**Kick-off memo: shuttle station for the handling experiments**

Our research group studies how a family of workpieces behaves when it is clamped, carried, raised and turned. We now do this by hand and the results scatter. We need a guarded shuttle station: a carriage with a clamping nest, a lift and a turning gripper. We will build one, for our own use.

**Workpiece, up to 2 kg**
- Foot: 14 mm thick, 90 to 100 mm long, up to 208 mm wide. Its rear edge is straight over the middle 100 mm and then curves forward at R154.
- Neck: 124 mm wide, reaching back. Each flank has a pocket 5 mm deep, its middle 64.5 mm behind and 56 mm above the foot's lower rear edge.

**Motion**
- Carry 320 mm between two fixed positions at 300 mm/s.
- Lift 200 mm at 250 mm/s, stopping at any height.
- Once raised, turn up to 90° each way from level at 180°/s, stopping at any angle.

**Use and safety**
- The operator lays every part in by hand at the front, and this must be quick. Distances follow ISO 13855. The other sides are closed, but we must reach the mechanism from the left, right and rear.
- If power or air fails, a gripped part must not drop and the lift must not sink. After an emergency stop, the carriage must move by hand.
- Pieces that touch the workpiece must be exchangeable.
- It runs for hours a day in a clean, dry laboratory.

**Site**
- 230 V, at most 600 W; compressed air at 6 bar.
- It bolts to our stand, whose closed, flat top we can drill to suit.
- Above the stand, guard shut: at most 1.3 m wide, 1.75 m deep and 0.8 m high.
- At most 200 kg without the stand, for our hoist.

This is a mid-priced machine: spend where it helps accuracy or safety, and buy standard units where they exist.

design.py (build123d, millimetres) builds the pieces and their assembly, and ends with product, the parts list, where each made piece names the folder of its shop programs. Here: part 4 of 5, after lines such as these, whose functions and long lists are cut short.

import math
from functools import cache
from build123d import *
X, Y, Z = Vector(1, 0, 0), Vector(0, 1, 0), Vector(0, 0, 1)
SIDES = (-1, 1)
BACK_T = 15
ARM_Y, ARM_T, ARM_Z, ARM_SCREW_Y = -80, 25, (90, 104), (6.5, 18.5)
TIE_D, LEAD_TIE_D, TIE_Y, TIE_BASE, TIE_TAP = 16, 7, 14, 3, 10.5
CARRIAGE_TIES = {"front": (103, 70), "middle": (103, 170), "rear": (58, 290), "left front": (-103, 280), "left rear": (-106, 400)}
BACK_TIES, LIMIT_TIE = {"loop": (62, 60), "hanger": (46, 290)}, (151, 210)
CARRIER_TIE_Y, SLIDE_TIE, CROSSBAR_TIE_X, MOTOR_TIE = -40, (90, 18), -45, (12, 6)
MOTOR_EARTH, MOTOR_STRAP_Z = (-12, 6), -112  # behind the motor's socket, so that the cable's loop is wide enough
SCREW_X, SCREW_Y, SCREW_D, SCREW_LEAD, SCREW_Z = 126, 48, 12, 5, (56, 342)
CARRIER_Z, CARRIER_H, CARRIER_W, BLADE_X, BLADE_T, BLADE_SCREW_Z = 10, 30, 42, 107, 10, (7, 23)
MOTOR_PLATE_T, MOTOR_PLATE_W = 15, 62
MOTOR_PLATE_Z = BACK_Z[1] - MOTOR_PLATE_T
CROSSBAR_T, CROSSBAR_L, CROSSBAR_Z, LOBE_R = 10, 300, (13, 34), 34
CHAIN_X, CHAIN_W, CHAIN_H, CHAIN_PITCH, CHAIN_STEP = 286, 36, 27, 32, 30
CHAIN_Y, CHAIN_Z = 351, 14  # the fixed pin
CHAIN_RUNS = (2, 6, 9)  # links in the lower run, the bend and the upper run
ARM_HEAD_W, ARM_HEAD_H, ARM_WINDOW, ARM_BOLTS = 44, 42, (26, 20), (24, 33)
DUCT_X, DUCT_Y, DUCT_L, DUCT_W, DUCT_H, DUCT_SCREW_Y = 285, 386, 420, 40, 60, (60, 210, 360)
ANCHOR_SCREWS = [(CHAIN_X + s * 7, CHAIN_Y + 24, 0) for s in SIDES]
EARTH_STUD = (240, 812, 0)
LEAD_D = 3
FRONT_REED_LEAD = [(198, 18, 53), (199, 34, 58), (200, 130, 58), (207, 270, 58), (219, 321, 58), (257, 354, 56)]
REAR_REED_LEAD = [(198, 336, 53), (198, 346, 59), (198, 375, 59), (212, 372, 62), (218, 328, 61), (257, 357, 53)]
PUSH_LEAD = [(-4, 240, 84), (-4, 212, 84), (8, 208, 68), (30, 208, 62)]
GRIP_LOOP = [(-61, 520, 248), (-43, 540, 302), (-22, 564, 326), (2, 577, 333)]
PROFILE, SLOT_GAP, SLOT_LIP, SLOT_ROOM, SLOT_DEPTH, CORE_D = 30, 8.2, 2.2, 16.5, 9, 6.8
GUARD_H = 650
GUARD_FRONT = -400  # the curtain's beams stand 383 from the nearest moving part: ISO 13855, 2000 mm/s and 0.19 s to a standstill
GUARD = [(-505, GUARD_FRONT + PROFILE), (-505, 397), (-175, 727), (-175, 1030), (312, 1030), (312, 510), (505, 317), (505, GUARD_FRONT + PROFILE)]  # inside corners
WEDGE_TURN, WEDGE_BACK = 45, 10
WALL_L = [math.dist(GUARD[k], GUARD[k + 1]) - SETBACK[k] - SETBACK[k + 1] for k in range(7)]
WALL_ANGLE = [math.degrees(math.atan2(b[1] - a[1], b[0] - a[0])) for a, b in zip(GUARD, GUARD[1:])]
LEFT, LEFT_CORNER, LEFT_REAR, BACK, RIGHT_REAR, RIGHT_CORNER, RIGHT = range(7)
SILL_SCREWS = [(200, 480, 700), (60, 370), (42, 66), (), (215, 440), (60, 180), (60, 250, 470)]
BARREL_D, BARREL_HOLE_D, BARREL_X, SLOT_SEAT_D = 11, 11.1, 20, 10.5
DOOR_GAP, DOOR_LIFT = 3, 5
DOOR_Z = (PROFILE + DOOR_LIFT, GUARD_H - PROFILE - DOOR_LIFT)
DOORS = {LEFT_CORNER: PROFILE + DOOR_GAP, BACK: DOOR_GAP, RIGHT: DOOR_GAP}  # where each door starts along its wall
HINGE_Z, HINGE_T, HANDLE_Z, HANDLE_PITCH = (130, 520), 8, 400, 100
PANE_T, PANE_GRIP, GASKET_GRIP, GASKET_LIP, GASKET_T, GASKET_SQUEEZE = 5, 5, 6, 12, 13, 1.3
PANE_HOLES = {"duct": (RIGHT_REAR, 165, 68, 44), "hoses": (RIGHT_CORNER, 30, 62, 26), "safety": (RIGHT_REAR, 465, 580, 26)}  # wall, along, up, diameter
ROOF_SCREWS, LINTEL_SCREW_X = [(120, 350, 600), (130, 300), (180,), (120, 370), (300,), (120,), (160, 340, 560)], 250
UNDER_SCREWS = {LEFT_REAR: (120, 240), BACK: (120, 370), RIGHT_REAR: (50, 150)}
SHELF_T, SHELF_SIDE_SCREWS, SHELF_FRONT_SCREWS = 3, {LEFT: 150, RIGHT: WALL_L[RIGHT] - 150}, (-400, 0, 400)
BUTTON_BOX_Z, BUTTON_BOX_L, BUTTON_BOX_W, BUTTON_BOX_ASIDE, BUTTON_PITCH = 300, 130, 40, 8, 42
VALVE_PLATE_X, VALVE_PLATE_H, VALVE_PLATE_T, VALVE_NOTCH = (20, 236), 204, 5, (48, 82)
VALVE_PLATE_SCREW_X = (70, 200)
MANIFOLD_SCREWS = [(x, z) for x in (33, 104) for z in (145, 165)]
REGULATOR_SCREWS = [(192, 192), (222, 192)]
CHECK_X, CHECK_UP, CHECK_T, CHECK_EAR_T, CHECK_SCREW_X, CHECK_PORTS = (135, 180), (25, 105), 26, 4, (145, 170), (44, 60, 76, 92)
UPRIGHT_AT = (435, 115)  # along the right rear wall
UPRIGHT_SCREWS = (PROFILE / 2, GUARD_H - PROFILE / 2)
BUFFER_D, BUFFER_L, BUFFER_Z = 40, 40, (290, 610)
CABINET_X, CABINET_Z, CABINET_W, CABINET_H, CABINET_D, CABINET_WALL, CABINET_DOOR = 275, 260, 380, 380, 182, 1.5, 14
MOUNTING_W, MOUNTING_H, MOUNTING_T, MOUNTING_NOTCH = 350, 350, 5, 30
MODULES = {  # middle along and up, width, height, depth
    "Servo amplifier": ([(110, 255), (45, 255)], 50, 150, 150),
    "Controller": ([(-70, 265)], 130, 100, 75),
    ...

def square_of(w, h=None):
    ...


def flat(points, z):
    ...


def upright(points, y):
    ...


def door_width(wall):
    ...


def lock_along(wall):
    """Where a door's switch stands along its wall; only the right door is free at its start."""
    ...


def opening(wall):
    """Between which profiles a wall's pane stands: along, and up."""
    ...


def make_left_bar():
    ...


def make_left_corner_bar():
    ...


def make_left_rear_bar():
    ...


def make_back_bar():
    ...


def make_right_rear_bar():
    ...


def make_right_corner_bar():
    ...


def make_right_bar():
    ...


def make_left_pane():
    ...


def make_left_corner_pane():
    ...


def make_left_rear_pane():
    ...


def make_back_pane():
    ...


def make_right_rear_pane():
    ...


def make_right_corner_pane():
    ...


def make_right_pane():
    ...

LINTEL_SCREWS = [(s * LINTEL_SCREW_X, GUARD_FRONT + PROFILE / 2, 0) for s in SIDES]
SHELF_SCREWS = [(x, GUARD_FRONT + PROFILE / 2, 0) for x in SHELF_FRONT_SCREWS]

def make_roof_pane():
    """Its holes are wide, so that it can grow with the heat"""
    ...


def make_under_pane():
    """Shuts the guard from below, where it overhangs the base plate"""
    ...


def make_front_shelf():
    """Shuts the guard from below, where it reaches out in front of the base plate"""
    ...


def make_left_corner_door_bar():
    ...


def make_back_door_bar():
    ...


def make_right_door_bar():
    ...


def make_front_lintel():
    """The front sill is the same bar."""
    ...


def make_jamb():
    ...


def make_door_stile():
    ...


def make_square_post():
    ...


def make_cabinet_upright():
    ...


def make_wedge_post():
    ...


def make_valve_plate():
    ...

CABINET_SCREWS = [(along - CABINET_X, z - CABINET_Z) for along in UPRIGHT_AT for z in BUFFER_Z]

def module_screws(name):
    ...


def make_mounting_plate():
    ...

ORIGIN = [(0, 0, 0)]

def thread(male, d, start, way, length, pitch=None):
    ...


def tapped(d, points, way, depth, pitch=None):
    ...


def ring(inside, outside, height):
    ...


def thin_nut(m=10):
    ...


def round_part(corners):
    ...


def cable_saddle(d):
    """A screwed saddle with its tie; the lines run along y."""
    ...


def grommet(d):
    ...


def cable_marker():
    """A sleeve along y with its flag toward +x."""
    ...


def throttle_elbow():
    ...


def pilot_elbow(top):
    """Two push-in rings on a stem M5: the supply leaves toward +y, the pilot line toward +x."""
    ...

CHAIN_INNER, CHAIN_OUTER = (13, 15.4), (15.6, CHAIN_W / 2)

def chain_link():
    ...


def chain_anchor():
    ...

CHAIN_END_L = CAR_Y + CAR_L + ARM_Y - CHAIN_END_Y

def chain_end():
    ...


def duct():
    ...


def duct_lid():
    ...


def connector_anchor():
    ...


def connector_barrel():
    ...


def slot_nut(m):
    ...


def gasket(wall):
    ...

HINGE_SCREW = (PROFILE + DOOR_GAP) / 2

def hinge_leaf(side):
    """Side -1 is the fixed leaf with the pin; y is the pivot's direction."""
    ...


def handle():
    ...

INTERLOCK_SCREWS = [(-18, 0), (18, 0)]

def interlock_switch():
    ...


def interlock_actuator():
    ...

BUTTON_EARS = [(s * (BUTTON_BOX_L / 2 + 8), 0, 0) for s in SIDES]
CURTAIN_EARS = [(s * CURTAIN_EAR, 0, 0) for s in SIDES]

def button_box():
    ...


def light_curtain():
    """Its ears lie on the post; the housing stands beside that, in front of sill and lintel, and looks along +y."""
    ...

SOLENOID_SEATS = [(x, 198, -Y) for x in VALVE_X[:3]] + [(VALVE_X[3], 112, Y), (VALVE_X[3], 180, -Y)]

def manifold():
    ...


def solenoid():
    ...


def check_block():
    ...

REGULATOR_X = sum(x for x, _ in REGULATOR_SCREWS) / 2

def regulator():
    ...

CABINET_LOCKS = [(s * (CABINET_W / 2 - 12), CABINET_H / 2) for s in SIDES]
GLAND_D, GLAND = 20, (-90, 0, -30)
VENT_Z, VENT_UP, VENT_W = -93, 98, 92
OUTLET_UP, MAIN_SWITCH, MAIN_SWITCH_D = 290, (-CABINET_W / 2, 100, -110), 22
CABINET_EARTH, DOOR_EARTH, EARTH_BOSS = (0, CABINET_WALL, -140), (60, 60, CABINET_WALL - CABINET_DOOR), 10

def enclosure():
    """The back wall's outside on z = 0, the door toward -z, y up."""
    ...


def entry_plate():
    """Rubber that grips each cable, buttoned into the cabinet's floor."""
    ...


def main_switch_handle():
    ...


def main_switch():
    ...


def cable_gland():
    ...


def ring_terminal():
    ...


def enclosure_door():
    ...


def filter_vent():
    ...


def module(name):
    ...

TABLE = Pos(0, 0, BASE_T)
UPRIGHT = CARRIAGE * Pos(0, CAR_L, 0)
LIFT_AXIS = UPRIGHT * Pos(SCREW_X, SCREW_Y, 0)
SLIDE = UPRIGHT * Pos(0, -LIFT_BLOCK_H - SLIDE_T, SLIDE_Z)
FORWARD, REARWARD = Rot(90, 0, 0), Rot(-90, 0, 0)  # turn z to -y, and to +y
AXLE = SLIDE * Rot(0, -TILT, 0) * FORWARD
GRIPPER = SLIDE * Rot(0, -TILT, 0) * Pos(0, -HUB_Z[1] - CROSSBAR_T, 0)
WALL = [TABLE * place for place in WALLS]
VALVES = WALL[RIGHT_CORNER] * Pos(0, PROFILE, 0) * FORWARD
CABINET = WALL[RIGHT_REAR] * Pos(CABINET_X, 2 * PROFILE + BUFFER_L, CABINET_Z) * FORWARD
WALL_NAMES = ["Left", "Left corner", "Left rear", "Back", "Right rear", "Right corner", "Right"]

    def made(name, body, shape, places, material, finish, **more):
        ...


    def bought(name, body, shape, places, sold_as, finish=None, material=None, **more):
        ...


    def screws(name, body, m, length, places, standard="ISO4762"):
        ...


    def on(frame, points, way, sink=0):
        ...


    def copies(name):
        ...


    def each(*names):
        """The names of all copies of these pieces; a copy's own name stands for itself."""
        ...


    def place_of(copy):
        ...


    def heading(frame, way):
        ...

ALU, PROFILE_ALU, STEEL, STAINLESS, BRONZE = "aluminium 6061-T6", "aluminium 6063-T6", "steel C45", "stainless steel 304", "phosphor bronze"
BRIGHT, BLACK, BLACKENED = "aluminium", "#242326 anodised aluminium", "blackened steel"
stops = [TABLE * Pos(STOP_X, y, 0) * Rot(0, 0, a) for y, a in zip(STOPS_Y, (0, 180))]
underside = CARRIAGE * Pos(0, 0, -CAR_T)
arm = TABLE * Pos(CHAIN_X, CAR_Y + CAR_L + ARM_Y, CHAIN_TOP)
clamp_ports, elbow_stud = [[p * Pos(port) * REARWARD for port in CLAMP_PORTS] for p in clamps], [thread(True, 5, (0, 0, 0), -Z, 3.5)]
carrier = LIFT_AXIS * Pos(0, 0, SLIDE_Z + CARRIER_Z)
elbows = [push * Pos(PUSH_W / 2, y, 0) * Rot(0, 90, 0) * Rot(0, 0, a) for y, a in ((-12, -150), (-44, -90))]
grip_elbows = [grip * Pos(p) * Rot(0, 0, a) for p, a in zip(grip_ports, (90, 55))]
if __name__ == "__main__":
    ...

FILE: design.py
    bought("Throttle elbow", "carriage", throttle_elbow(), elbows, "throttle elbow M5 for 4 mm tube", "#deded2 plastic", "PBT-GF30", grams=7, threads=elbow_stud)
    bought("Grip branch", "gripper", pilot_elbow(23), grip_elbows[0], "double banjo M5 with two push-in rings for 4 mm tube", "nickel", "brass C360", grams=15, threads=elbow_stud)
    bought("Grip check", "gripper", pilot_elbow(29), grip_elbows[1], "piloted check valve M5 with push-in rings for 4 mm supply and pilot tubes, and hand release", "nickel", "brass C360", grams=20, threads=elbow_stud)

    # Energy chain and duct
    chain_name = "energy chain, pitch 32, inside 26 x 21, bend radius 62, with shelves and strain-relieving end brackets"
    slopes = [180] * CHAIN_RUNS[0] + [180 - CHAIN_STEP * (k + 0.5) for k in range(CHAIN_RUNS[1])] + [0] * CHAIN_RUNS[2]
    pins = [TABLE * Pos(CHAIN_X, CHAIN_Y, CHAIN_Z)]
    for slope in slopes:
        pins.append(Pos((pins[-1] * Rot(slope, 0, 0) * Pos(0, CHAIN_PITCH, 0)).position))
    links = [f"link {k + 1}" for k in range(len(slopes))]
    bought("Chain anchor", "frame", chain_anchor(), pins[0], chain_name, "#2b2b2e plastic", "PA6-GF30", grams=12)
    bought("Chain link", links, chain_link(), [p * Rot(slope, 0, 0) for p, slope in zip(pins, slopes)], chain_name, "#2b2b2e plastic", "PA6-GF30", grams=14)
    bought("Chain pin", [b for b in ["frame"] + links for _ in SIDES], round_part([(0, CHAIN_INNER[0]), (6, CHAIN_INNER[0]), (6, CHAIN_OUTER[0]), (13, CHAIN_OUTER[0]), (13, CHAIN_W / 2 + 0.4), (0, CHAIN_W / 2 + 0.4)]),
           [p * Rot(0, 90 * s, 0) for p in pins for s in SIDES], chain_name, "#d8b820 plastic", "PA6", grams=0.5)
    bought("Chain end", "carriage", chain_end(), pins[-1], chain_name, "zinc steel", "steel DC01", grams=60, threads=tapped(3, upright(square_of(*ARM_BOLTS), CHAIN_END_L), -Y, 7))
    screws("Anchor screw", "frame", 4, 12, on(TABLE, ANCHOR_SCREWS, -Z, -3.5), "ISO10642")
    screws("Chain end screw", "carriage", 3, 30, on(arm, upright(square_of(*ARM_BOLTS), ARM_T), -Y))
    trough = TABLE * Pos(DUCT_X, DUCT_Y, 0)
    bought("Duct", "frame", duct(), trough, "cable duct 40 x 60, 420 long", "#bdbdb6 paint", PROFILE_ALU, grams=260)
    bought("Duct lid", "frame", duct_lid(), trough, "snap-on lid for cable duct 40, 420 long", "#dcdcd4 plastic", "PVC", grams=45)
    screws("Duct screw", "frame", 4, 10, on(trough, [(0, y, 1.5) for y in DUCT_SCREW_Y], -Z), "ISO7380")

    motor_rear = LIFT_AXIS * Pos(0, MOTOR_PLATE_W / 2, MOTOR_PLATE_Z)
    ties = {
        **{name: ("carriage", underside * Pos(x, y, 0) * Rot(0, 180, 0)) for name, (x, y) in CARRIAGE_TIES.items()},
        **{name: ("carriage", UPRIGHT * Pos(x, BACK_T, z) * REARWARD) for name, (x, z) in BACK_TIES.items()},
        "motor": ("carriage", motor_rear * Pos(MOTOR_TIE[0], 0, MOTOR_TIE[1]) * REARWARD),
        "carrier": ("slide", carrier * Pos(BLADE_X - SCREW_X, CARRIER_TIE_Y, 0) * Rot(0, 180, 0)),
        "slide": ("slide", SLIDE * Pos(SLIDE_TIE[0], 0, SLIDE_TIE[1]) * FORWARD),
    }
    lead_ties = {
        "limit": ("carriage", UPRIGHT * Pos(LIMIT_TIE[0], BACK_T, LIMIT_TIE[1]) * REARWARD),
        "crossbar": ("gripper", GRIPPER * Pos(CROSSBAR_TIE_X, CROSSBAR_T / 2, CROSSBAR_Z[1]) * Rot(0, 0, -90)),
    }
    all_ties = {**ties, **lead_ties}
    for name, places, d, finish in (("Cable saddle", ties, TIE_D, "black plastic"), ("Lead saddle", lead_ties, LEAD_TIE_D, "white plastic")):
        bought(name, [body for body, _ in places.values()], cable_saddle(d), [p for _, p in places.values()], f"screwed cable tie saddle M4 with a tie for {d} mm", finish, "PA6", grams=2)
    screws("Cable saddle screw", [body for body, _ in all_ties.values()], 4, 12, [p * Pos(0, 0, TIE_BASE) for _, p in all_ties.values()], "ISO10642")

    def on_lead(corners, leg, share, roll):
        a, b = Vector(corners[leg]), Vector(corners[leg + 1])
        return TABLE * Plane(a + (b - a) * share, x_dir=(b - a).cross(Z), z_dir=b - a).location * FORWARD * Rot(0, roll, 0)

    plug, plug_name = on_lead(GRIP_LOOP, 0, 0.4, 0) * REARWARD, "M8 twin-lead plug and socket, 4 poles, 24 V"
    plug_corners = [(LEAD_D, -22), (6.5, -22), (9, -10), (9, -5.5), (10.5, -5.5), (10.5, 5.5), (9, 5.5), (9, 10), (5, 22), (LEAD_D, 22)]
    bought("Lead plug", "slide", round_part(plug_corners), plug, plug_name, "black plastic", "PA6", grams=6)
    markers = [on_lead(FRONT_REED_LEAD, 1, 0.4, -20), on_lead(REAR_REED_LEAD, 1, 0.5, -40), on_lead(PUSH_LEAD, 2, 0.5, -90), on_lead(GRIP_LOOP, 1, 0.5, 180)]

    # Guard
    GUARD_FINISH, STAND_UP = "#a9adad anodised aluminium", Rot(0, -90, 0)
    door = {k: f"{WALL_NAMES[k].lower()} door" for k in DOORS}
    bars = []  # every bar that has connectors: its copy, body, place and length
    bar_shapes = [make_left_bar(), make_left_corner_bar(), make_left_rear_bar(), make_back_bar(), make_right_rear_bar(), make_right_corner_bar(), make_right_bar()]
    pane_shapes = [make_left_pane(), make_left_corner_pane(), make_left_rear_pane(), make_back_pane(), make_right_rear_pane(), make_right_corner_pane(), make_right_pane()]
    door_shapes = {LEFT_CORNER: make_left_corner_door_bar(), BACK: make_back_door_bar(), RIGHT: make_right_door_bar()}

    def frame_bars(name, body, shape, places, length, **more):
        made(name, body, shape, places, PROFILE_ALU, GUARD_FINISH, **more)
        bars.extend((copy, body, place_of(copy), length) for copy in each(name))

    for k, name in enumerate(WALL_NAMES):
        middle = WALL[k] * Pos(0, PROFILE / 2, 0)
        frame_bars(f"{name} bar", "frame", bar_shapes[k], [middle * Pos(0, 0, PROFILE / 2), middle * Pos(0, 0, GUARD_H - PROFILE / 2) * Rot(180, 0, 0)], WALL_L[k])
        along, up = opening(k)
        glazing = middle * Pos(sum(along) / 2, 0, sum(up) / 2) * FORWARD
        made(f"{name} pane", door.get(k, "frame"), pane_shapes[k], glazing, "PC", "clear")
        bought(f"{name} gasket", door.get(k, "frame"), gasket(k), glazing, "panel edge gasket for slot 8, by the metre", "black rubber", "rubber EPDM")
        if k in DOORS:
            frame_bars(f"{name} door bar", door[k], door_shapes[k], [middle * Pos(along[0], 0, z) for z in (up[0] - PROFILE / 2, up[1] + PROFILE / 2)], along[1] - along[0])
    front_shape = make_front_lintel()
    for name, z in (("Front lintel", GUARD_H - PROFILE / 2), ("Front sill", PROFILE / 2)):
        frame_bars(name, "frame", front_shape, TABLE * Pos(GUARD[0][0], GUARD_FRONT + PROFILE / 2, z), GUARD[7][0] - GUARD[0][0], folder="front_lintel")
    frame_bars("Jamb", "frame", make_jamb(), WALL[LEFT_CORNER] * Pos(PROFILE / 2, PROFILE / 2, PROFILE) * STAND_UP, GUARD_H - 2 * PROFILE)
    made("Door stile", [door[k] for k in DOORS for _ in SIDES], make_door_stile(),
         [WALL[k] * Pos(x + s * PROFILE / 2, PROFILE / 2, DOOR_Z[0]) * STAND_UP for k in DOORS for x, s in zip(opening(k)[0], SIDES)], PROFILE_ALU, GUARD_FINISH)
    square_posts = [(LEFT, -PROFILE / 2), (BACK, -PROFILE / 2), (BACK, WALL_L[BACK] + PROFILE / 2), (RIGHT, WALL_L[RIGHT] + PROFILE / 2)]
    made("Square post", "frame", make_square_post(), [WALL[k] * Pos(x, PROFILE / 2, 0) * STAND_UP for k, x in square_posts], PROFILE_ALU, GUARD_FINISH)
    wedges = [TABLE * Pos(*GUARD[k]) * Rot(0, 0, (WALL_ANGLE[k - 1] + WALL_ANGLE[k]) / 2) for k in (1, 2, 5, 6)]
    turned_in = Pos(0, PROFILE / math.cos(math.radians(WEDGE_TURN / 2)), 0) * Rot(0, 0, 180)
    made("Wedge post", "frame", make_wedge_post(), [wedges[0], wedges[1] * turned_in, wedges[2] * turned_in, wedges[3]], PROFILE_ALU, GUARD_FINISH)
    bar_ends = [p for _, _, place, length in bars for p in (place, place * Pos(length, 0, 0) * Rot(0, 180, 0))]
    bar_bodies = [body for _, body, _, _ in bars for _ in SIDES]
    bought("Connector anchor", bar_bodies, connector_anchor(), bar_ends, "T-head anchor M6 of a quick connector, slot 8", "zinc steel", STEEL, threads=[thread(True, 6, (10, 0, 0), X, BARREL_X - 4.2)])
    bought("Connector barrel", bar_bodies, connector_barrel(), bar_ends, "cross barrel M6 of a quick connector, slot 8", "chrome", STEEL, threads=tapped(6, [(BARREL_X - BARREL_D / 2, 0, 0)], X, BARREL_D))
    screws("Sill screw", "frame", 5, 30, [q for k in range(7) for q in on(WALL[k], [(x, PROFILE / 2, PROFILE - SLOT_DEPTH) for x in SILL_SCREWS[k]], -Z)], "ISO7380")

    def slot_at(wall, along, up, outside, slot=X):
        return WALL[wall] * Plane((along, PROFILE * outside, up), x_dir=slot, z_dir=Y if outside else -Y).location

    nuts = []  # every M5 slot nut: the copy whose slot it lies in, its body and its place
    hinges, handles, switches = [], [], []
    for n, k in enumerate(DOORS):
        hung, free, host = (1, 0, "Square post-4") if k == RIGHT else (0, 1, "Square post-2" if k == BACK else "Jamb-1")
        edges, inward = (DOORS[k], DOORS[k] + door_width(k)), 1 - 2 * hung
        for z in HINGE_Z:
            hinges.append(slot_at(k, edges[hung] - inward * DOOR_GAP / 2, z, True, X * inward))
            nuts += [(copy, body, hinges[-1] * Pos(s * HINGE_SCREW, 0, 0) * Rot(0, 0, 90)) for copy, body, s in ((host, "frame", -1), (f"Door stile-{2 * n + hung + 1}", door[k], 1))]
        handles.append(slot_at(k, edges[free] - inward * PROFILE / 2, HANDLE_Z, True, Z))
        nuts += [(f"Door stile-{2 * n + free + 1}", door[k], handles[-1] * Pos(s * HANDLE_PITCH / 2, 0, 0)) for s in SIDES]
        switches.append(slot_at(k, lock_along(k), GUARD_H - PROFILE / 2, False))
        nuts += [(f"{WALL_NAMES[k]} bar-2", "frame", switches[-1] * Pos(x, 0, 0)) for x, _ in INTERLOCK_SCREWS]
        nuts += [(f"{WALL_NAMES[k]} door bar-2", door[k], switches[-1] * Pos(x, -PROFILE - DOOR_LIFT, 0)) for x, _ in INTERLOCK_SCREWS]
    actuators = [p * Pos(0, -PROFILE - DOOR_LIFT, 0) for p in switches]
    door_twice = [door[k] for k in DOORS for _ in SIDES]
    bought("Hinge post leaf", "frame", hinge_leaf(-1), hinges, "door hinge 48 x 60 for slot 8", "black plastic", "PA6-GF30", grams=22)
    bought("Hinge door leaf", door_twice, hinge_leaf(1), hinges, "door hinge 48 x 60 for slot 8", "black plastic", "PA6-GF30", grams=14)

    screws("Hinge post screw", "frame", 5, 16, [p * Pos(-HINGE_SCREW, 0, HINGE_T) for p in hinges], "ISO10642")
    screws("Hinge door screw", door_twice, 5, 16, [p * Pos(HINGE_SCREW, 0, HINGE_T) for p in hinges], "ISO10642")
    bought("Handle", list(door.values()), handle(), handles, "bow handle 100", "black plastic", "PA6-GF30", grams=45)
    screws("Handle screw", door_twice, 5, 16, [p * Pos(s * HANDLE_PITCH / 2, 0, 8) for p in handles for s in SIDES])
    bought("Door switch", "frame", interlock_switch(), switches, "coded safety door switch 24 V with magnetic latch and lock, locked by a spring, unlocked by 24 V or by a key", "#c8281e plastic", "PBT-GF30", grams=200)
    screws("Door switch screw", "frame", 5, 16, [p * Pos(x, 0, 8) for p in switches for x, _ in INTERLOCK_SCREWS])
    bought("Door magnet", list(door.values()), interlock_actuator(), actuators, "coded latching magnet with a tongue for a locking safety door switch", "#c8281e plastic", "PBT-GF30", grams=35)
    screws("Door magnet screw", door_twice, 5, 16, [p * Pos(x, 0, 8) for p in actuators for x, _ in INTERLOCK_SCREWS], "ISO10642")
    curtains = [TABLE * Plane((s * (GUARD[7][0] + PROFILE / 2), GUARD_FRONT, GUARD_H / 2), x_dir=s * Z, z_dir=-Y).location for s in SIDES]
    curtain_ears = [p * Pos(ear) for p in curtains for ear in CURTAIN_EARS]
    bought("Light curtain", "frame", light_curtain(), curtains, "safety light curtain type 4, 24 V, field 600, 14 mm resolution, 15 ms, sender or receiver", "#e0b818 paint", PROFILE_ALU, grams=600)
    screws("Curtain screw", "frame", 5, 16, [p * Pos(0, 0, 8) for p in curtain_ears])
    nuts += [(f"Square post-{n}", "frame", p) for n, p in zip((1, 1, 4, 4), curtain_ears)]
    button_seat = TABLE * Plane((GUARD[7][0] + PROFILE / 2, GUARD_FRONT, BUTTON_BOX_Z), x_dir=Z, z_dir=-Y).location
    button, button_ears = button_seat * Pos(0, -BUTTON_BOX_ASIDE, 0), [button_seat * Pos(ear) for ear in BUTTON_EARS]
    button_name = "control station 24 V: emergency stop button with two NC contacts, reset and start buttons"
    bought("Stop button box", "frame", button_box(), button_seat, button_name, "#e0b818 plastic", "PC", grams=170)
    bought("Stop button", "frame", round_part([(0, 40), (22, 40), (22, 52), (36, 54), (36, 60), (24, 65), (0, 65)]), button * Pos(BUTTON_PITCH, 0, 0), button_name, "#c8281e plastic", "PC", grams=20)
    flush_button = round_part([(0, 40), (29, 40), (29, 49), (27, 51), (0, 51)])
    bought("Reset button", "frame", flush_button, button, button_name, "#2858b0 plastic", "PC", grams=15)
    bought("Start button", "frame", flush_button, button * Pos(-BUTTON_PITCH, 0, 0), button_name, "#2c8c40 plastic", "PC", grams=15)
    screws("Stop button screw", "frame", 5, 16, [p * Pos(0, 0, 8) for p in button_ears])
    nuts += [("Square post-4", "frame", p) for p in button_ears]
    ways = {name: WALL[k] * Pos(along, PROFILE / 2, up) * FORWARD for name, (k, along, up, _) in PANE_HOLES.items()}
    bought("Duct grommet", "frame", grommet(PANE_HOLES["duct"][3]), ways["duct"], "cable grommet for a hole of 44 in 5 mm", "black rubber", "rubber EPDM")
    bought("Grommet", "frame", grommet(PANE_HOLES["hoses"][3]), [ways["hoses"], ways["safety"]], "cable grommet for a hole of 26 in 5 mm", "black rubber", "rubber EPDM")
    roof_seats = [(f"{WALL_NAMES[k]} bar-2", "frame", WALL[k] * Pos(along, PROFILE / 2, GUARD_H)) for k in range(7) for along in ROOF_SCREWS[k]]
    roof_seats += [("Front lintel-1", "frame", TABLE * Pos(x, y, GUARD_H)) for x, y, _ in LINTEL_SCREWS]
    under_seats = [(f"{WALL_NAMES[k]} bar-1", "frame", WALL[k] * Pos(along, PROFILE / 2, 0) * Rot(180, 0, 0)) for k in UNDER_SCREWS for along in UNDER_SCREWS[k]]
    shelf_seats = [(f"{WALL_NAMES[k]} bar-1", "frame", WALL[k] * Pos(along, PROFILE / 2, 0) * Rot(180, 0, 0)) for k, along in SHELF_SIDE_SCREWS.items()]
    shelf_seats += [("Front sill-1", "frame", TABLE * Pos(seat) * Rot(180, 0, 0)) for seat in SHELF_SCREWS]
    nuts += roof_seats + under_seats + shelf_seats
    made("Roof pane", "frame", make_roof_pane(), TABLE * Pos(0, 0, GUARD_H), "PC", "clear")
    screws("Roof screw", "frame", 5, 12, [p * Pos(0, 0, PANE_T) for _, _, p in roof_seats], "ISO7380")
    made("Under pane", "frame", make_under_pane(), TABLE, "PC", "clear")
    screws("Under screw", "frame", 5, 12, [p * Pos(0, 0, PANE_T) for _, _, p in under_seats], "ISO7380")
    made("Front shelf", "frame", make_front_shelf(), TABLE, ALU, BRIGHT)
    screws("Shelf screw", "frame", 5, 10, [p * Pos(0, 0, SHELF_T) for _, _, p in shelf_seats], "ISO7380")

    # Valves and cabinet
    valve_seats, check_seats = ([slot_at(RIGHT_CORNER, x, PROFILE / 2, True) for x in places] for places in (VALVE_PLATE_SCREW_X, CHECK_SCREW_X))
    nuts += [("Right corner bar-1", "frame", p) for p in valve_seats + check_seats]
    made("Valve plate", "frame", make_valve_plate(), VALVES, ALU, "#8e908c anodised aluminium")
    screws("Valve plate screw", "frame", 5, 12, [p * Pos(0, 0, VALVE_PLATE_T) for p in valve_seats])
    valves, valve_name = VALVES * Pos(0, 0, -VALVE_PLATE_T), "valve manifold 24 V, 8 bar, with push-in ports and silencers: a closed-centre 5/3 valve and three 5/2 valves, the gripper's with throttled exhausts"
    bought("Manifold", "frame", manifold(), valves, valve_name, "#8a8a86 anodised aluminium", ALU, grams=650, threads=tapped(5, flat(MANIFOLD_SCREWS, 0), -Z, 10) + [thread(False, 8, (x, y, -37.5), way, 10) for x, y, way in SOLENOID_SEATS])
    solenoids = [valves * Pos(x, y, -25) * Rot(0, 0, 180 * (way.Y > 0)) for x, y, way in SOLENOID_SEATS]
    bought("Solenoid", "frame", solenoid(), solenoids, valve_name, "#3c3c3c plastic", "PBT-GF30", grams=30, threads=[thread(True, 8, (0, 0, -12.5), -Y, 8)])
    markers += [p * Pos(0, 46, -12.5) for p in solenoids[:3]]
    bought("Cable marker", ["frame", "frame", "carriage", "slide"] + ["frame"] * 3, cable_marker(), markers, "cable marker tag for a 3 mm lead", "white plastic", "PVC", grams=0.3)
    bought("Check block", "frame", check_block(), valves, "twin piloted check valve for 8 mm tube, with monitored pilot valve 24 V and a release that bleeds both lines when the supply is vented",
           "#8a8a86 anodised aluminium", ALU, grams=280)
    screws("Check screw", "frame", 5, 16, [p * Pos(0, 0, VALVE_PLATE_T + CHECK_EAR_T) for p in check_seats])
    regulator_name = "filter-regulator G1/4, 6 bar, with lockable shut-off, two monitored dump valves 24 V in series, soft start and pressure switch"
    air = valves * Pos(REGULATOR_X, 0, 0)
    bought("Regulator", "frame", regulator(), air, regulator_name, "#8a8a86 paint", "aluminium A380", grams=780, threads=tapped(5, [(x - REGULATOR_X, z, 0) for x, z in REGULATOR_SCREWS], -Z, 9) + tapped(8, [(0, 190, -34)], -Y, 14))
    bought("Regulator knob", "frame", round_part([(0, -10), (8, -10), (8, 0), (38, 0), (38, 34), (32, 38), (0, 38)]), air * Pos(0, 190, -34) * REARWARD, regulator_name, "black plastic", "acetal (POM)", grams=20,
           threads=[thread(True, 8, (0, 0, 0), -Z, 10)])
    screws("Valve screw", "frame", 5, 12, on(VALVES, flat(MANIFOLD_SCREWS + REGULATOR_SCREWS, 0), -Z), "ISO7380")
    uprights = [WALL[RIGHT_REAR] * Plane((x, 1.5 * PROFILE, 0), x_dir=Z, z_dir=Y).location for x in UPRIGHT_AT]
    upright_seats = [p * Pos(z, 0, PROFILE / 2 - SLOT_DEPTH) for p in uprights for z in UPRIGHT_SCREWS]
    made("Cabinet upright", "frame", make_cabinet_upright(), uprights, PROFILE_ALU, GUARD_FINISH)
    bought("Upright washer", "frame", ring(5.3, 10, 1), upright_seats, "ISO7089 M5")
    screws("Upright screw", "frame", 5, 30, [p * Pos(0, 0, 1) for p in upright_seats], "ISO7380")
    nuts += [(f"Right rear bar-{n}", "frame", slot_at(RIGHT_REAR, x, z, True)) for x in UPRIGHT_AT for n, z in ((1, PROFILE / 2), (2, GUARD_H - PROFILE / 2))]
    bought("Slot nut", [body for _, body, _ in nuts], slot_nut(5), [p for _, _, p in nuts], "slot nut M5, slot 8", "zinc steel", STEEL, threads=tapped(5, [(0, 0, -1)], -Z, 6.4))
    buffers = [p * Pos(z, 0, PROFILE / 2) for p in uprights for z in BUFFER_Z]
    bought("Buffer nut", "frame", slot_nut(6), buffers, "slot nut M6, slot 8", "zinc steel", STEEL, threads=tapped(6, [(0, 0, -1)], -Z, 6.4))
    bought("Buffer", "frame", round_part([(0, -8), (6, -8), (6, 0), (BUFFER_D, 0), (BUFFER_D, BUFFER_L), (6, BUFFER_L), (6, BUFFER_L - 12), (0, BUFFER_L - 12)]), buffers, "rubber-metal mount 40 x 40, M6 stud and M6 thread",
           "black rubber", "rubber NR", grams=85, threads=[thread(True, 6, (0, 0, 0), -Z, 8), thread(False, 6, (0, 0, BUFFER_L), -Z, 12)])
    cabinet_name = "steel enclosure 380 x 380 x 196 with filter fan 24 V 2 W and outlet filter"
    bought("Cabinet", "frame", enclosure(), CABINET, cabinet_name, "#b0b3a0 paint", "steel DC01", grams=5000, threads=tapped(6, flat(CABINET_LOCKS, -CABINET_D), Z, 12) + tapped(5, [CABINET_EARTH], Y, EARTH_BOSS))
    vents = [CABINET * Pos(s * CABINET_W / 2, up, VENT_Z) * Rot(0, 90 * s, 0) for s, up in ((1, VENT_UP), (-1, OUTLET_UP))]
    bought("Filter vent", "frame", filter_vent(), vents, cabinet_name, "#38383a plastic", "ABS V0", grams=130)
    bought("Entry plate", "frame", entry_plate(), CABINET, "rubber cable entry plate 60 x 63 with strain relief", "#77797a rubber", "rubber EPDM")
    isolator, isolator_name = CABINET * Pos(MAIN_SWITCH) * Rot(0, -90, 0), "lockable main switch 230 V 16 A, two poles, for a hole of 22"
    bought("Main switch handle", "frame", main_switch_handle(), isolator, isolator_name, "#c8281e plastic", "PA6", grams=35, threads=[thread(True, MAIN_SWITCH_D, (0, 0, 0), -Z, 9, 1.5)])
    bought("Main switch", "frame", main_switch(), isolator * Pos(0, 0, -CABINET_WALL), isolator_name, "#9a9a96 plastic", "PA6 V0", grams=90, threads=tapped(MAIN_SWITCH_D, ORIGIN, -Z, 9, 1.5))
    gland = CABINET * Pos(GLAND) * REARWARD
    bought("Cable gland", "frame", cable_gland(), gland, "cable gland M20x1.5 with strain relief", "#9a9a96 plastic", "PA6", grams=10, threads=[thread(True, GLAND_D, (0, 0, 0), Z, 9, 1.5)])
    bought("Gland nut", "frame", thin_nut(GLAND_D), gland * Pos(0, 0, CABINET_WALL), "gland lock nut M20x1.5", "#9a9a96 plastic", "PA6", grams=3, threads=tapped(GLAND_D, ORIGIN, Z, 6, 1.5))
    cabinet_door = CABINET * Pos(0, 0, -CABINET_D)
    earths = [TABLE * Pos(EARTH_STUD), motor_rear * Pos(MOTOR_EARTH[0], 0, MOTOR_EARTH[1]) * REARWARD,
              *[p * Pos(0, 0, EARTH_BOSS) * Rot(0, 0, 90) for p in (CABINET * Pos(CABINET_EARTH) * REARWARD, cabinet_door * Pos(DOOR_EARTH))]]
    earthed = ["frame", "carriage", "frame", "frame"]
    bought("Earth terminal", earthed, ring_terminal(), earths, "crimp ring terminal M5 for 4 mm2", "tin", "copper", grams=2)
    bought("Earth washer", earthed, ring(5.3, 10, 0.6), [p * Pos(0, 0, 1) for p in earths], "toothed lock washer DIN 6797 for M5", "zinc steel", "spring steel", grams=0.3)
    screws("Earth screw", earthed, 5, 10, [p * Pos(0, 0, 1.6) for p in earths])
    mounting = CABINET * Pos(0, 0, -CABINET_WALL)
    made("Mounting plate", "frame", make_mounting_plate(), mounting, ALU, BRIGHT)
    screws("Cabinet screw", "frame", 6, 16, on(mounting, flat(CABINET_SCREWS, -MOUNTING_T), Z))
    for name, sold_as, finish, grams in (
        ("Servo amplifier", "servo amplifier 230 V, 1.6 A rated, 5 A peak, with 24 V logic supply, safe torque off and brake output", "#3a3a3c plastic", 850),
        ("Controller", "programmable controller 24 V, 24 inputs, 16 outputs of 0.5 A, fieldbus", "#55606a plastic", 450),
        ("Power supply", "power supply 230 V to 24 V 5 A", "#9aa0a4 paint", 550),
        ("Safety relay", "safety controller 24 V, two-channel, 20 ms, with separate outputs for curtain, emergency stop and, delayed by 2 s, door locks", "#e0b818 plastic", 200),
        ("Contactor", "contactor 24 V coil, 9 A, with mirror contact", "#d8d8d4 plastic", 300),
        ("Terminal block", "terminal block with 10 A breaker and earth bar", "#9a9a96 plastic", 350),
    ):
        bought(name, "frame", module(name), [mounting * Pos(x, z, -MOUNTING_T) for x, z in MODULES[name][0]], sold_as, finish, "PC-ABS V0", grams=grams)
    screws("Module screw", "frame", 4, 8, on(mounting, flat([p for name in MODULES for p in module_screws(name)], -MOUNTING_T - 3.5), Z))
    bought("Cabinet door", "frame", enclosure_door(), cabinet_door, "steel door for enclosure 380 x 380", "#b0b3a0 paint", "steel DC01", grams=1900, threads=tapped(5, [DOOR_EARTH], Z, EARTH_BOSS))
    screws("Cabinet door screw", "frame", 6, 16, on(CABINET, flat(CABINET_LOCKS, -CABINET_D - CABINET_DOOR), Z, 6.5))

    assembly = Compound(children=[
        *copies("Base plate"),  # Base plate
        *copies("Rail pin"),  # Rail pin
        *copies("Rail"),  # Rail
        *copies("Runner block"),  # Runner block
        *copies("Runner cap"),  # Runner cap
        *copies("Rail screw"),  # Rail screw
        *copies("Rail saddle"),  # Rail saddle
        *copies("Saddle screw"),  # Saddle screw
        *copies("Centre plate"),  # Centre plate
        *copies("Centre key"),  # Centre key
        *copies("Centre screw"),  # Centre screw
        *copies("Key screw"),  # Key screw
        *copies("Stop block"),  # Stop block
        *copies("Stop screw"),  # Stop screw
        *copies("Absorber"),  # Absorber
        *copies("Absorber plunger"),  # Absorber plunger
        *copies("Absorber nut"),  # Absorber nut
        *copies("Cylinder cap"),  # Cylinder cap
        *copies("Cylinder head"),  # Cylinder head
        *copies("Cylinder barrel"),  # Cylinder barrel
        *copies("Rod bush"),  # Rod bush
        *copies("Rod seal"),  # Rod seal
        *copies("Piston rod"),  # Piston rod
        *copies("Piston seal"),  # Piston seal
        *copies("Piston magnet"),  # Piston magnet
        *copies("Wear strip"),  # Wear strip
        *copies("Cylinder foot"),  # Cylinder foot
        *copies("Cap screw"),  # Cap screw
        *copies("Foot screw"),  # Foot screw
        *copies("Port elbow"),  # Port elbow
        *copies("Reed switch"),  # Reed switch
        *copies("Floating coupling"),  # Floating coupling
        *copies("Rod nut"),  # Rod nut
        *copies("Throttle"),  # Throttle
        *copies("Tie mount"),  # Tie mount
        *copies("Carriage plate"),  # Carriage plate
        *copies("Block screw"),  # Block screw
        *copies("Channel cover"),  # Channel cover
        *copies("Channel screw"),  # Channel screw
        *copies("Stop lug"),  # Stop lug
        *copies("Lug screw"),  # Lug screw
        *copies("Left cheek"),  # Left cheek
        *copies("Right cheek"),  # Right cheek
        *copies("Cheek dowel"),  # Cheek dowel
        *copies("Cheek screw"),  # Cheek screw
        *copies("Back plate"),  # Back plate
        *copies("Back screw"),  # Back screw
        *copies("Drive bracket"),  # Drive bracket
        *copies("Bracket screw"),  # Bracket screw
        *copies("Chain arm"),  # Chain arm
        *copies("Arm screw"),  # Arm screw
        *copies("Cable holder"),  # Cable holder
        *copies("Holder bush"),  # Holder bush
        *copies("Cheek bush"),  # Cheek bush
        *copies("Holder screw"),  # Holder screw
        *copies("Junction box"),  # Junction box
        *copies("Box screw"),  # Box screw
        *copies("Nest floor"),  # Nest floor
        *copies("Floor dowel"),  # Floor dowel
        *copies("Floor screw"),  # Floor screw
        *copies("Nest rear bar"),  # Nest rear bar
        *copies("Rear bar screw"),  # Rear bar screw
        *copies("Nest side bar"),  # Nest side bar
        *copies("Side bar nose screw"),  # Side bar nose screw
        *copies("Side bar tail screw"),  # Side bar tail screw
        *copies("Rest button"),  # Rest button
        *copies("Nest front bar"),  # Nest front bar
        *copies("Front bar screw"),  # Front bar screw
        *copies("Locator"),  # Locator
        *copies("Locator screw"),  # Locator screw
        *copies("Part sensor"),  # Part sensor
        *copies("Sensor nut"),  # Sensor nut
        *copies("Nest switch"),  # Nest switch
        *copies("Nest switch screw"),  # Nest switch screw
        *copies("Clamping lever"),  # Clamping lever
        *copies("Lever grip"),  # Lever grip
        *copies("Push cylinder"),  # Push cylinder
        *copies("Push rod"),  # Push rod
        *copies("Push screw"),  # Push screw
        *copies("Pusher"),  # Pusher
        *copies("Pusher screw"),  # Pusher screw
        *copies("Clamp cylinder"),  # Clamp cylinder
        *copies("Clamp rod"),  # Clamp rod
        *copies("Clamp elbow"),  # Clamp elbow
        *copies("Branch elbow"),  # Branch elbow
        *copies("Clamp screw"),  # Clamp screw
        *copies("Left clamp jaw"),  # Left clamp jaw
        *copies("Clamp jaw"),  # Clamp jaw
        *copies("Jaw screw"),  # Jaw screw
        *copies("Lift rail pin"),  # Lift rail pin
        *copies("Lift rail"),  # Lift rail
        *copies("Lift block"),  # Lift block
        *copies("Lift rail screw"),  # Lift rail screw
        *copies("Ball screw"),  # Ball screw
        *copies("Ball nut"),  # Ball nut
        *copies("Nut carrier"),  # Nut carrier
        *copies("Nut screw"),  # Nut screw
        *copies("Foot block"),  # Foot block
        *copies("Foot bearing inner"),  # Foot bearing inner
        *copies("Foot bearing outer"),  # Foot bearing outer
        *copies("Head block"),  # Head block
        *copies("Head bearing inner"),  # Head bearing inner
        *copies("Head bearing outer"),  # Head bearing outer
        *copies("Lift buffer"),  # Lift buffer
        *copies("Limit switch"),  # Limit switch
        *copies("Limit switch screw"),  # Limit switch screw
        *copies("Drive dowel"),  # Drive dowel
        *copies("Head cover"),  # Head cover
        *copies("Head cover screw"),  # Head cover screw
        *copies("Shaft nut"),  # Shaft nut
        *copies("Lift drive screw"),  # Lift drive screw
        *copies("Shaft coupling"),  # Shaft coupling
        *copies("Motor plate"),  # Motor plate
        *copies("Motor plate screw"),  # Motor plate screw
        *copies("Servo stator"),  # Servo stator
        *copies("Servo rotor"),  # Servo rotor
        *copies("Motor screw"),  # Motor screw
        *copies("Motor strap"),  # Motor strap
        *copies("Slide plate"),  # Slide plate
        *copies("Slide screw"),  # Slide screw
        *copies("Blade screw"),  # Blade screw
        *copies("Gear case"),  # Gear case
        *copies("Gear input"),  # Gear input
        *copies("Gear output"),  # Gear output
        *copies("Gear screw"),  # Gear screw
        *copies("Swivel plate"),  # Swivel plate
        *copies("Swivel plate screw"),  # Swivel plate screw
        *copies("Swivel housing"),  # Swivel housing
        *copies("Housing screw"),  # Housing screw
        *copies("Main bearing inner"),  # Main bearing inner
        *copies("Main bearing outer"),  # Main bearing outer
        *copies("Swivel cover"),  # Swivel cover
        *copies("Cover screw"),  # Cover screw
        *copies("Spindle"),  # Spindle
        *copies("Spindle set screw"),  # Spindle set screw
        *copies("Hub"),  # Hub
        *copies("Hub pin"),  # Hub pin
        *copies("Hub screw"),  # Hub screw
        *copies("Crossbar"),  # Crossbar
        *copies("Grip rail"),  # Grip rail
        *copies("Grip block"),  # Grip block
        *copies("Grip rail screw"),  # Grip rail screw
        *copies("End screw"),  # End screw
        *copies("Following carrier"),  # Following carrier
        *copies("Driven carrier"),  # Driven carrier
        *copies("Carrier screw"),  # Carrier screw
        *copies("Tab screw"),  # Tab screw
        *copies("Finger"),  # Finger
        *copies("Finger screw"),  # Finger screw
        *copies("Finger dowel"),  # Finger dowel
        *copies("Rocker"),  # Rocker
        *copies("Rocker pin"),  # Rocker pin
        *copies("Short link"),  # Short link
        *copies("Long link"),  # Long link
        *copies("Link screw"),  # Link screw
        *copies("Grip cylinder"),  # Grip cylinder
        *copies("Grip rod"),  # Grip rod
        *copies("Grip rod nut"),  # Grip rod nut
        *copies("Grip screw"),  # Grip screw
        *copies("Throttle elbow"),  # Throttle elbow
        *copies("Grip branch"),  # Grip branch
        *copies("Grip check"),  # Grip check
        *copies("Chain anchor"),  # Chain anchor
        *copies("Chain link"),  # Chain link
        *copies("Chain pin"),  # Chain pin
        *copies("Chain end"),  # Chain end
        *copies("Anchor screw"),  # Anchor screw
        *copies("Chain end screw"),  # Chain end screw
        *copies("Duct"),  # Duct
        *copies("Duct lid"),  # Duct lid
        *copies("Duct screw"),  # Duct screw
        *copies("Cable saddle"),  # Cable saddle
        *copies("Lead saddle"),  # Lead saddle
        *copies("Cable saddle screw"),  # Cable saddle screw
        *copies("Cable marker"),  # Cable marker
        *copies("Lead plug"),  # Lead plug
        *copies("Left bar"),  # Left bar
        *copies("Left corner bar"),  # Left corner bar
        *copies("Left rear bar"),  # Left rear bar
        *copies("Back bar"),  # Back bar
        *copies("Right rear bar"),  # Right rear bar
        *copies("Right corner bar"),  # Right corner bar
        *copies("Right bar"),  # Right bar
        *copies("Left pane"),  # Left pane
        *copies("Left corner pane"),  # Left corner pane
        *copies("Left rear pane"),  # Left rear pane
        *copies("Back pane"),  # Back pane
        *copies("Right rear pane"),  # Right rear pane
        *copies("Right corner pane"),  # Right corner pane
        *copies("Right pane"),  # Right pane
        *copies("Left gasket"),  # Left gasket
        *copies("Left corner gasket"),  # Left corner gasket
        *copies("Left rear gasket"),  # Left rear gasket
        *copies("Back gasket"),  # Back gasket
        *copies("Right rear gasket"),  # Right rear gasket
        *copies("Right corner gasket"),  # Right corner gasket
        *copies("Right gasket"),  # Right gasket
        *copies("Left corner door bar"),  # Left corner door bar
        *copies("Back door bar"),  # Back door bar
        *copies("Right door bar"),  # Right door bar
        *copies("Front lintel"),  # Front lintel
        *copies("Front sill"),  # Front sill
        *copies("Jamb"),  # Jamb
        *copies("Door stile"),  # Door stile
        *copies("Square post"),  # Square post
        *copies("Wedge post"),  # Wedge post
        *copies("Connector anchor"),  # Connector anchor
        *copies("Connector barrel"),  # Connector barrel
        *copies("Sill screw"),  # Sill screw
        *copies("Hinge post leaf"),  # Hinge post leaf
        *copies("Hinge door leaf"),  # Hinge door leaf
        *copies("Hinge post screw"),  # Hinge post screw
        *copies("Hinge door screw"),  # Hinge door screw
        *copies("Handle"),  # Handle
        *copies("Handle screw"),  # Handle screw
        *copies("Door switch"),  # Door switch
        *copies("Door switch screw"),  # Door switch screw
        *copies("Door magnet"),  # Door magnet
        *copies("Door magnet screw"),  # Door magnet screw
        *copies("Light curtain"),  # Light curtain
        *copies("Curtain screw"),  # Curtain screw
        *copies("Stop button box"),  # Stop button box
        *copies("Stop button"),  # Stop button
        *copies("Reset button"),  # Reset button
        *copies("Start button"),  # Start button
        *copies("Stop button screw"),  # Stop button screw
        *copies("Duct grommet"),  # Duct grommet
        *copies("Grommet"),  # Grommet
        *copies("Roof pane"),  # Roof pane
        *copies("Roof screw"),  # Roof screw
        *copies("Under pane"),  # Under pane
        *copies("Under screw"),  # Under screw
        *copies("Front shelf"),  # Front shelf
        *copies("Shelf screw"),  # Shelf screw
        *copies("Valve plate"),  # Valve plate
        *copies("Valve plate screw"),  # Valve plate screw
        *copies("Manifold"),  # Manifold
        *copies("Solenoid"),  # Solenoid
        *copies("Check block"),  # Check block
        *copies("Check screw"),  # Check screw
        *copies("Regulator"),  # Regulator
        *copies("Regulator knob"),  # Regulator knob
        *copies("Valve screw"),  # Valve screw
        *copies("Cabinet upright"),  # Cabinet upright
        *copies("Upright washer"),  # Upright washer
        *copies("Upright screw"),  # Upright screw
        *copies("Slot nut"),  # Slot nut
        *copies("Buffer nut"),  # Buffer nut
        *copies("Buffer"),  # Buffer
        *copies("Cabinet"),  # Cabinet
        *copies("Filter vent"),  # Filter vent
        *copies("Entry plate"),  # Entry plate
        *copies("Main switch handle"),  # Main switch handle
        *copies("Main switch"),  # Main switch
        *copies("Cable gland"),  # Cable gland
        *copies("Gland nut"),  # Gland nut
        *copies("Earth terminal"),  # Earth terminal
        *copies("Earth washer"),  # Earth washer
        *copies("Earth screw"),  # Earth screw
        *copies("Mounting plate"),  # Mounting plate
        *copies("Cabinet screw"),  # Cabinet screw
        *copies("Servo amplifier"),  # Servo amplifier
        *copies("Controller"),  # Controller
        *copies("Power supply"),  # Power supply
        *copies("Safety relay"),  # Safety relay
        *copies("Contactor"),  # Contactor
        *copies("Terminal block"),  # Terminal block
        *copies("Module screw"),  # Module screw
        *copies("Cabinet door"),  # Cabinet door
        *copies("Cabinet door screw"),  # Cabinet door screw
    ])

    # Order of assembly. Screws and nuts on carriage, slide, gripper and stops go in with medium threadlocker; earth screws go in dry, on toothed washers
    # The rails are pushed against their pins while they are screwed down. The blade screws are tightened last, with the slide at the top, where the fixed bearings centre the nut

    def put(names, way, travel, frame=TABLE):
        return {"put": each(*([names] if isinstance(names, str) else names)), "from": heading(frame, way), "travel": travel}

    def first(*names):
        return {"put": each(*names)}

    def group(name, *steps):
        return {"group": name, "steps": list(steps)}

    def some(name, *numbers):
        return [f"{name}-{n}" for n in numbers]

    def own_way(copy, way, travel):
        return put(copy, way, travel, place_of(copy))

    def slot_nuts(host):
        """They slide in from the start of a bar or the top of a post, the farthest first."""
        start = place_of(host) * (Pos(GUARD_H, 0, 0) * Rot(0, 0, 180) if "post" in host else Pos())
        reach = {f"Slot nut-{n + 1}": (start.inverse() * p).position.X for n, (copy, _, p) in enumerate(nuts) if copy == host}
        return [put(nut, -X, round(x) + 20, start) for nut, x in sorted(reach.items(), key=lambda item: -item[1])]

    def fitted(host):
        """A profile with its slot nuts and connectors."""
        steps = [first(host), *slot_nuts(host)]
        for n in [2 * k + end for k, bar in enumerate(bars) if bar[0] == host for end in (1, 2)]:
            steps += [own_way(f"Connector barrel-{n}", -Y, 35), own_way(f"Connector anchor-{n}", -X, 35)]
        return group(host.lower(), *steps)

    def tied_on(*names):
        copies_of = dict(zip(all_ties, zip(each("Cable saddle", "Lead saddle"), each("Cable saddle screw"))))
        return [own_way(copy, Z, 25) for name in names for copy in copies_of[name]]

    def earthed_on(n):
        return [own_way(f"{name}-{n}", Z, 20) for name in ("Earth terminal", "Earth washer", "Earth screw")]

    def glazed(k):
        return group(f"glazing {k}", first(f"{WALL_NAMES[k]} pane"), {"put": each(f"{WALL_NAMES[k]} gasket"), "in_place": "wound"},  # pushed on round the pane's edge from the roll
                     *[own_way(copy, Z, 15) for copy, hole in zip(each("Duct grommet", "Grommet"), PANE_HOLES.values()) if hole[0] == k])

    def built(host):
        return "@" + host.lower()

    def door_steps(n, k):
        name, frame, pair = WALL_NAMES[k], WALL[k], (2 * n + 1, 2 * n + 2)
        low, high, stiles = f"{name} door bar-1", f"{name} door bar-2", some("Door stile", *pair)
        return [
            fitted(low), fitted(high), glazed(k),
            group(door[k], first(built(low)), put(stiles, Z, 60), *slot_nuts(stiles[0]), *slot_nuts(stiles[1]), put(f"@glazing {k}", Z, GUARD_H), put(built(high), Z, 60),
                  put(f"Handle-{n + 1}", Y, 30, frame), put(some("Handle screw", *pair), Y, 60, frame),
                  put(f"Door magnet-{n + 1}", -Y, 30, frame), put(some("Door magnet screw", *pair), -Y, 30, frame),
                  *[put([f"Hinge post leaf-{i}", f"Hinge door leaf-{i}"], Y, 30, frame) for i in pair], put(some("Hinge door screw", *pair), Y, 30, frame)),
            put("@" + door[k], Y, 80, frame), put(some("Hinge post screw", *pair), Y, 30, frame),
            put(f"Door switch-{n + 1}", -Y, 30, frame), put(some("Door switch screw", *pair), -Y, 40, frame),
        ]

    cylinder_parts = ["Cylinder barrel", "Cylinder cap", "Cylinder head", "Rod bush", "Rod seal", "Piston rod", "Piston seal", "Piston magnet", "Wear strip"]
    plain_walls = (LEFT, LEFT_REAR, RIGHT_REAR, RIGHT_CORNER, RIGHT)
    order = [
        first("Base plate"), put("Rail pin", Z, 20),
        put("Rail", Z, 40), put("Rail screw", Z, 40),
        *[put([f"Runner block-{n}", *some("Runner cap", 2 * n - 1, 2 * n)], -Y if n % 2 else Y, 350 if n % 2 else 200) for n in (1, 2, 3, 4)],
        put("Rail saddle", Z, 20), *[own_way(copy, Z, 15) for copy in each("Saddle screw")],
        group("centre", first("Centre plate"), put("Centre key", -Z, 20), put("Key screw", Z, 25)), put("@centre", Z, 30), put("Centre screw", Z, 25),
        *[step for n in (1, 2) for step in (
            group(f"stop {n}", first(f"Stop block-{n}"), put([f"Absorber-{n}", f"Absorber plunger-{n}"], Y, 60, stops[n - 1]), put(f"Absorber nut-{n}", -Y, 30, stops[n - 1])), put(f"@stop {n}", Z, 30))],
        put("Stop screw", Z, 35),
        group("back", first("Back plate"), put("Lift rail pin", -Y, 15), put("Drive dowel", Y, 20), put("Lift rail", -Y, 30), put("Lift rail screw", -Y, 25), put(some("Lift block", 1, 3), Z, 310), put(some("Lift block", 2, 4), Z, 220),
              put("Stop lug", Y, 20), put("Lug screw", Y, 30), put("Limit switch", Y, 20), put("Limit switch screw", Y, 25), *tied_on(*BACK_TIES, "limit")),
        group("carriage", first("Carriage plate"), *tied_on(*CARRIAGE_TIES), put("Channel cover", -Z, 20), put("Channel screw", -Z, 20), put("Cheek dowel", Z, 20), put(["Left cheek", "Right cheek"], Z, 30), put("Cheek screw", -Z, 35),
              put("@back", Y, 40), put("Back screw", Y, 30), put("Drive bracket", Y, 20), put("Bracket screw", Y, 30), put("Chain arm", X, 20), put("Arm screw", -X, 30),
              put("Cable holder", -Y, 20), put("Holder screw", -Y, 25), put("Holder bush", -Y, 20), put("Cheek bush", -X, 25), put("Junction box-1", Y, 20), put(some("Box screw", 1, 2), Y, 25)),
        put("@carriage", Z, 60), put("Block screw", Z, 30),
        put("Floor dowel", Z, 20), put("Nest floor", Z, 20), put("Floor screw", Z, 30), put("Nest rear bar", Z, 20), put("Rear bar screw", Z, 25),
        put("Nest side bar", Z, 40), put(["Side bar nose screw", "Side bar tail screw"], Z, 40), put("Rest button", -Y, 15), put(["Clamping lever", "Lever grip"], -X, 50),
        put("Locator", Z, 40), put("Locator screw", Z, 45), put("Part sensor", Y, 20), put("Sensor nut", Y, 25),
        group("front clamp", first("Nest front bar"), put(["Push cylinder", "Push rod"], -Y, 25), put("Push screw", -Y, 70), put("Pusher", Y, 20), put("Pusher screw", Y, 25),
              put("Nest switch", -Y, 20), put("Nest switch screw", -Y, 20), put(some("Throttle elbow", 1, 2), X, 15)),
        put("@front clamp", Z, 45), put("Front bar screw", Z, 35),
        *[step for n, elbow in ((1, "Clamp elbow"), (2, "Branch elbow")) for step in (
            group(f"side clamp {n}", first(f"Clamp cylinder-{n}", f"Clamp rod-{n}"), put(elbow, Y, 15)), put(f"@side clamp {n}", Z, 40))],
        put("Clamp screw", Z, 50), put(["Left clamp jaw", "Clamp jaw"], Z, 20), put("Jaw screw", Z, 25),
        group("foot", first("Foot block"), put(["Foot bearing inner", "Foot bearing outer"], Z, 25), put("Lift buffer-1", Z, 15)), group("head", first("Head block"), put("Lift buffer-2", -Z, 15)),
        group("ball screw", first("Ball screw", "Ball nut"), put("Nut carrier", Z, 240), put("Nut screw", -Z, 30), *tied_on("carrier"), put("@foot", -Z, 40), put("@head", Z, 75),
              *[put([f"Head bearing inner-{n}", f"Head bearing outer-{n}"], Z, 60) for n in (1, 2)], put("Head cover", Z, 40), put("Head cover screw", Z, 20), put("Shaft nut", Z, 40), put("Shaft coupling", Z, 30)),
        put("@ball screw", Y, 60), put("Lift drive screw", -Y, 30), put("Motor plate", Y, 30), put("Motor plate screw", -Y, 30), *tied_on("motor"), *earthed_on(2),
        put(["Servo stator-1", "Servo rotor-1"], Z, 40), put(some("Motor screw", 1, 2, 3, 4), Z, 30),
        put("Slide plate", -Y, 20), put(["Slide screw", "Blade screw"], -Y, 30), *tied_on("slide"),
        group("gear motor", first("Gear case", "Gear input", "Gear output"), put(["Servo stator-2", "Servo rotor-2"], Y, 40), put(some("Motor screw", 5, 6, 7, 8), Y, 30)),
        put("@gear motor", Y, 80), put("Gear screw", -Y, 25), {"put": each("Motor strap"), "in_place": "tied"},
        group("spindle", first("Spindle"), put(["Main bearing inner", "Main bearing outer"], -Y, 140)),
        group("swivel", first("Swivel housing"), put("@spindle", -Y, 90), put("Swivel cover", -Y, 130), put("Cover screw", -Y, 20), put("Swivel plate", Y, 25), put("Housing screw", Y, 25)),
        put("@swivel", -Y, 40), put("Swivel plate screw", -Y, 30), put("Spindle set screw", Y, 30, AXLE), put("Junction box-2", -Y, 20), put(some("Box screw", 3, 4), -Y, 25),
        group("grip cylinder", first("Grip cylinder", "Grip rod"), put("Grip rod nut-1", X, 20, GRIPPER)),
        group("gripper", first("Crossbar"), put("Rocker", Y, 20), put("Rocker pin", Y, 25), put("Hub", Y, 20), put("Hub screw", Y, 25),
              put("Grip rail", -Y, 20), put(["Grip rail screw", "End screw"], -Y, 20), put("Grip block-1", -X, 50, GRIPPER), put("Grip block-2", X, 50, GRIPPER),
              put(["Following carrier", "Driven carrier"], -Y, 50), put(["Carrier screw", "Tab screw"], -Y, 35), put("Finger dowel", -Y, 15), put("Finger", -Y, 20), put("Finger screw", -Y, 20),
              put("Short link", Y, 15), put(some("Link screw", 1, 2), Y, 20),
              {"put": ["@grip cylinder"], "path": [heading(GRIPPER, way) for way in (-11 * X, 30 * Z)]}, put("Grip screw", Z, 30, GRIPPER), put("Grip rod nut-2", X, 15, GRIPPER),
              put(["Grip branch", "Grip check"], Z, 15, GRIPPER), *tied_on("crossbar")),
        put("@gripper", -Y, 40), put("Hub pin", Y, 45, AXLE), put("Long link", Y, 15), put(some("Link screw", 3, 4), Y, 20),
        group("cylinder", first(*cylinder_parts), put("Cylinder foot-1", -Y, 20), put("Cylinder foot-2", -Z, 30), put(some("Cap screw", 1, 2), -Y, 25), put(some("Cap screw", 3, 4), Y, 25),
              put("Port elbow", X, 15), put("Reed switch", Z, 15), put("Rod nut-1", Y, 30), put("Floating coupling", Y, 30)),
        put("@cylinder", -Y, 40), put("Foot screw", Z, 25), put("Rod nut-2", Y, 20),
        *earthed_on(1), put("Duct", Z, 20), put("Duct screw", Z, 70), put("Duct lid", Z, 15),
        put("Chain anchor", Z, 30), put("Anchor screw", Z, 30), *[{"put": [link], "in_place": "opened"} for link in each("Chain link", "Chain end")], put("Chain end screw", Y, 40),
        put(each("Chain pin")[::2], -X, 8), put(each("Chain pin")[1::2], X, 6),
        put("Tie mount", Z, 20), put("Throttle", Z, 20), put(some("Cable marker", 1, 2, 3, 4), Z, 15), put("Lead plug", -X, 15),
        *[step for k in plain_walls for step in (fitted(f"{WALL_NAMES[k]} bar-1"), put(built(f"{WALL_NAMES[k]} bar-1"), Z, 40))],
        fitted("Left corner bar-1"), fitted("Jamb-1"), fitted("Left corner bar-2"),
        group("door case", first("@left corner bar-1"), put("@jamb-1", -X, 40, WALL[LEFT_CORNER]), put("@left corner bar-2", X, 40, WALL[LEFT_CORNER])), put("@door case", Z, 40),
        put("Sill screw", Z, 40), put(["Square post", "Wedge post"], Z, GUARD_H + 10),
        *[step for n in (1, 2, 4) for step in slot_nuts(f"Square post-{n}")],
        *[step for host in ("Back bar-1", "Front sill-1") for step in (fitted(host), put(built(host), Z, GUARD_H))],
        *[step for k in range(7) if k not in DOORS for step in (glazed(k), put(f"@glazing {k}", Z, GUARD_H))],
        *[step for host in [f"{WALL_NAMES[k]} bar-2" for k in (*plain_walls, BACK)] + ["Front lintel-1"] for step in (fitted(host), put(built(host), Z, 50))],
        *[step for n, k in enumerate(DOORS) for step in door_steps(n, k)],
        *[own_way(copy, Z, 30) for copy in each("Light curtain", "Curtain screw")], put(["Stop button box", "Stop button", "Reset button", "Start button"], -Y, 30), put("Stop button screw", -Y, 30),
        put("Under pane", -Z, 15), put("Under screw", -Z, 15), put("Front shelf", -Z, 15), put("Shelf screw", -Z, 15), put("Roof pane", Z, 20), put("Roof screw", Z, 20),
        group("valves", first("Valve plate"), put(["Manifold", "Solenoid"], -Z, 30, VALVES), put(["Regulator", "Regulator knob"], -Z, 30, VALVES), put("Valve screw", Z, 20, VALVES)),
        put("@valves", -Z, 30, VALVES), put("Valve plate screw", -Z, 20, VALVES), put("Check block", -Z, 30, VALVES), put("Check screw", -Z, 30, VALVES), put(some("Cable marker", 5, 6, 7), Z, 15),
        put("Cabinet upright", X, 30), put(some("Buffer nut", 1, 3), Z, 380), put(some("Buffer nut", 2, 4), Z, 60), put("Upright washer", X, 20), put("Upright screw", X, 40), put("Buffer", X, 20),
        put(["Cabinet", "Filter vent"], X, 30), put("Entry plate", -Z, 20), put("Cable gland", -Z, 20), put("Gland nut", Z, 15), put("Mounting plate", X, 200), put("Cabinet screw", X, 200), put(list(MODULES), X, 200), put("Module screw", X, 200),
        own_way("Main switch handle-1", Z, 20), own_way("Main switch-1", -Z, 8), *earthed_on(3),
        group("cabinet door", first("Cabinet door"), *earthed_on(4)), put("@cabinet door", X, 20), put("Cabinet door screw", X, 25),
    ]

    # What moves

    def joint(name, kind, on_body, moves, at, axis, reach=None, **more):
        return {"name": name, "type": kind, "on": on_body, "moves": moves, "at": at, "axis": list(axis), **({"range": list(reach)} if reach else {}), **more}

    bodies = {"frame": []}
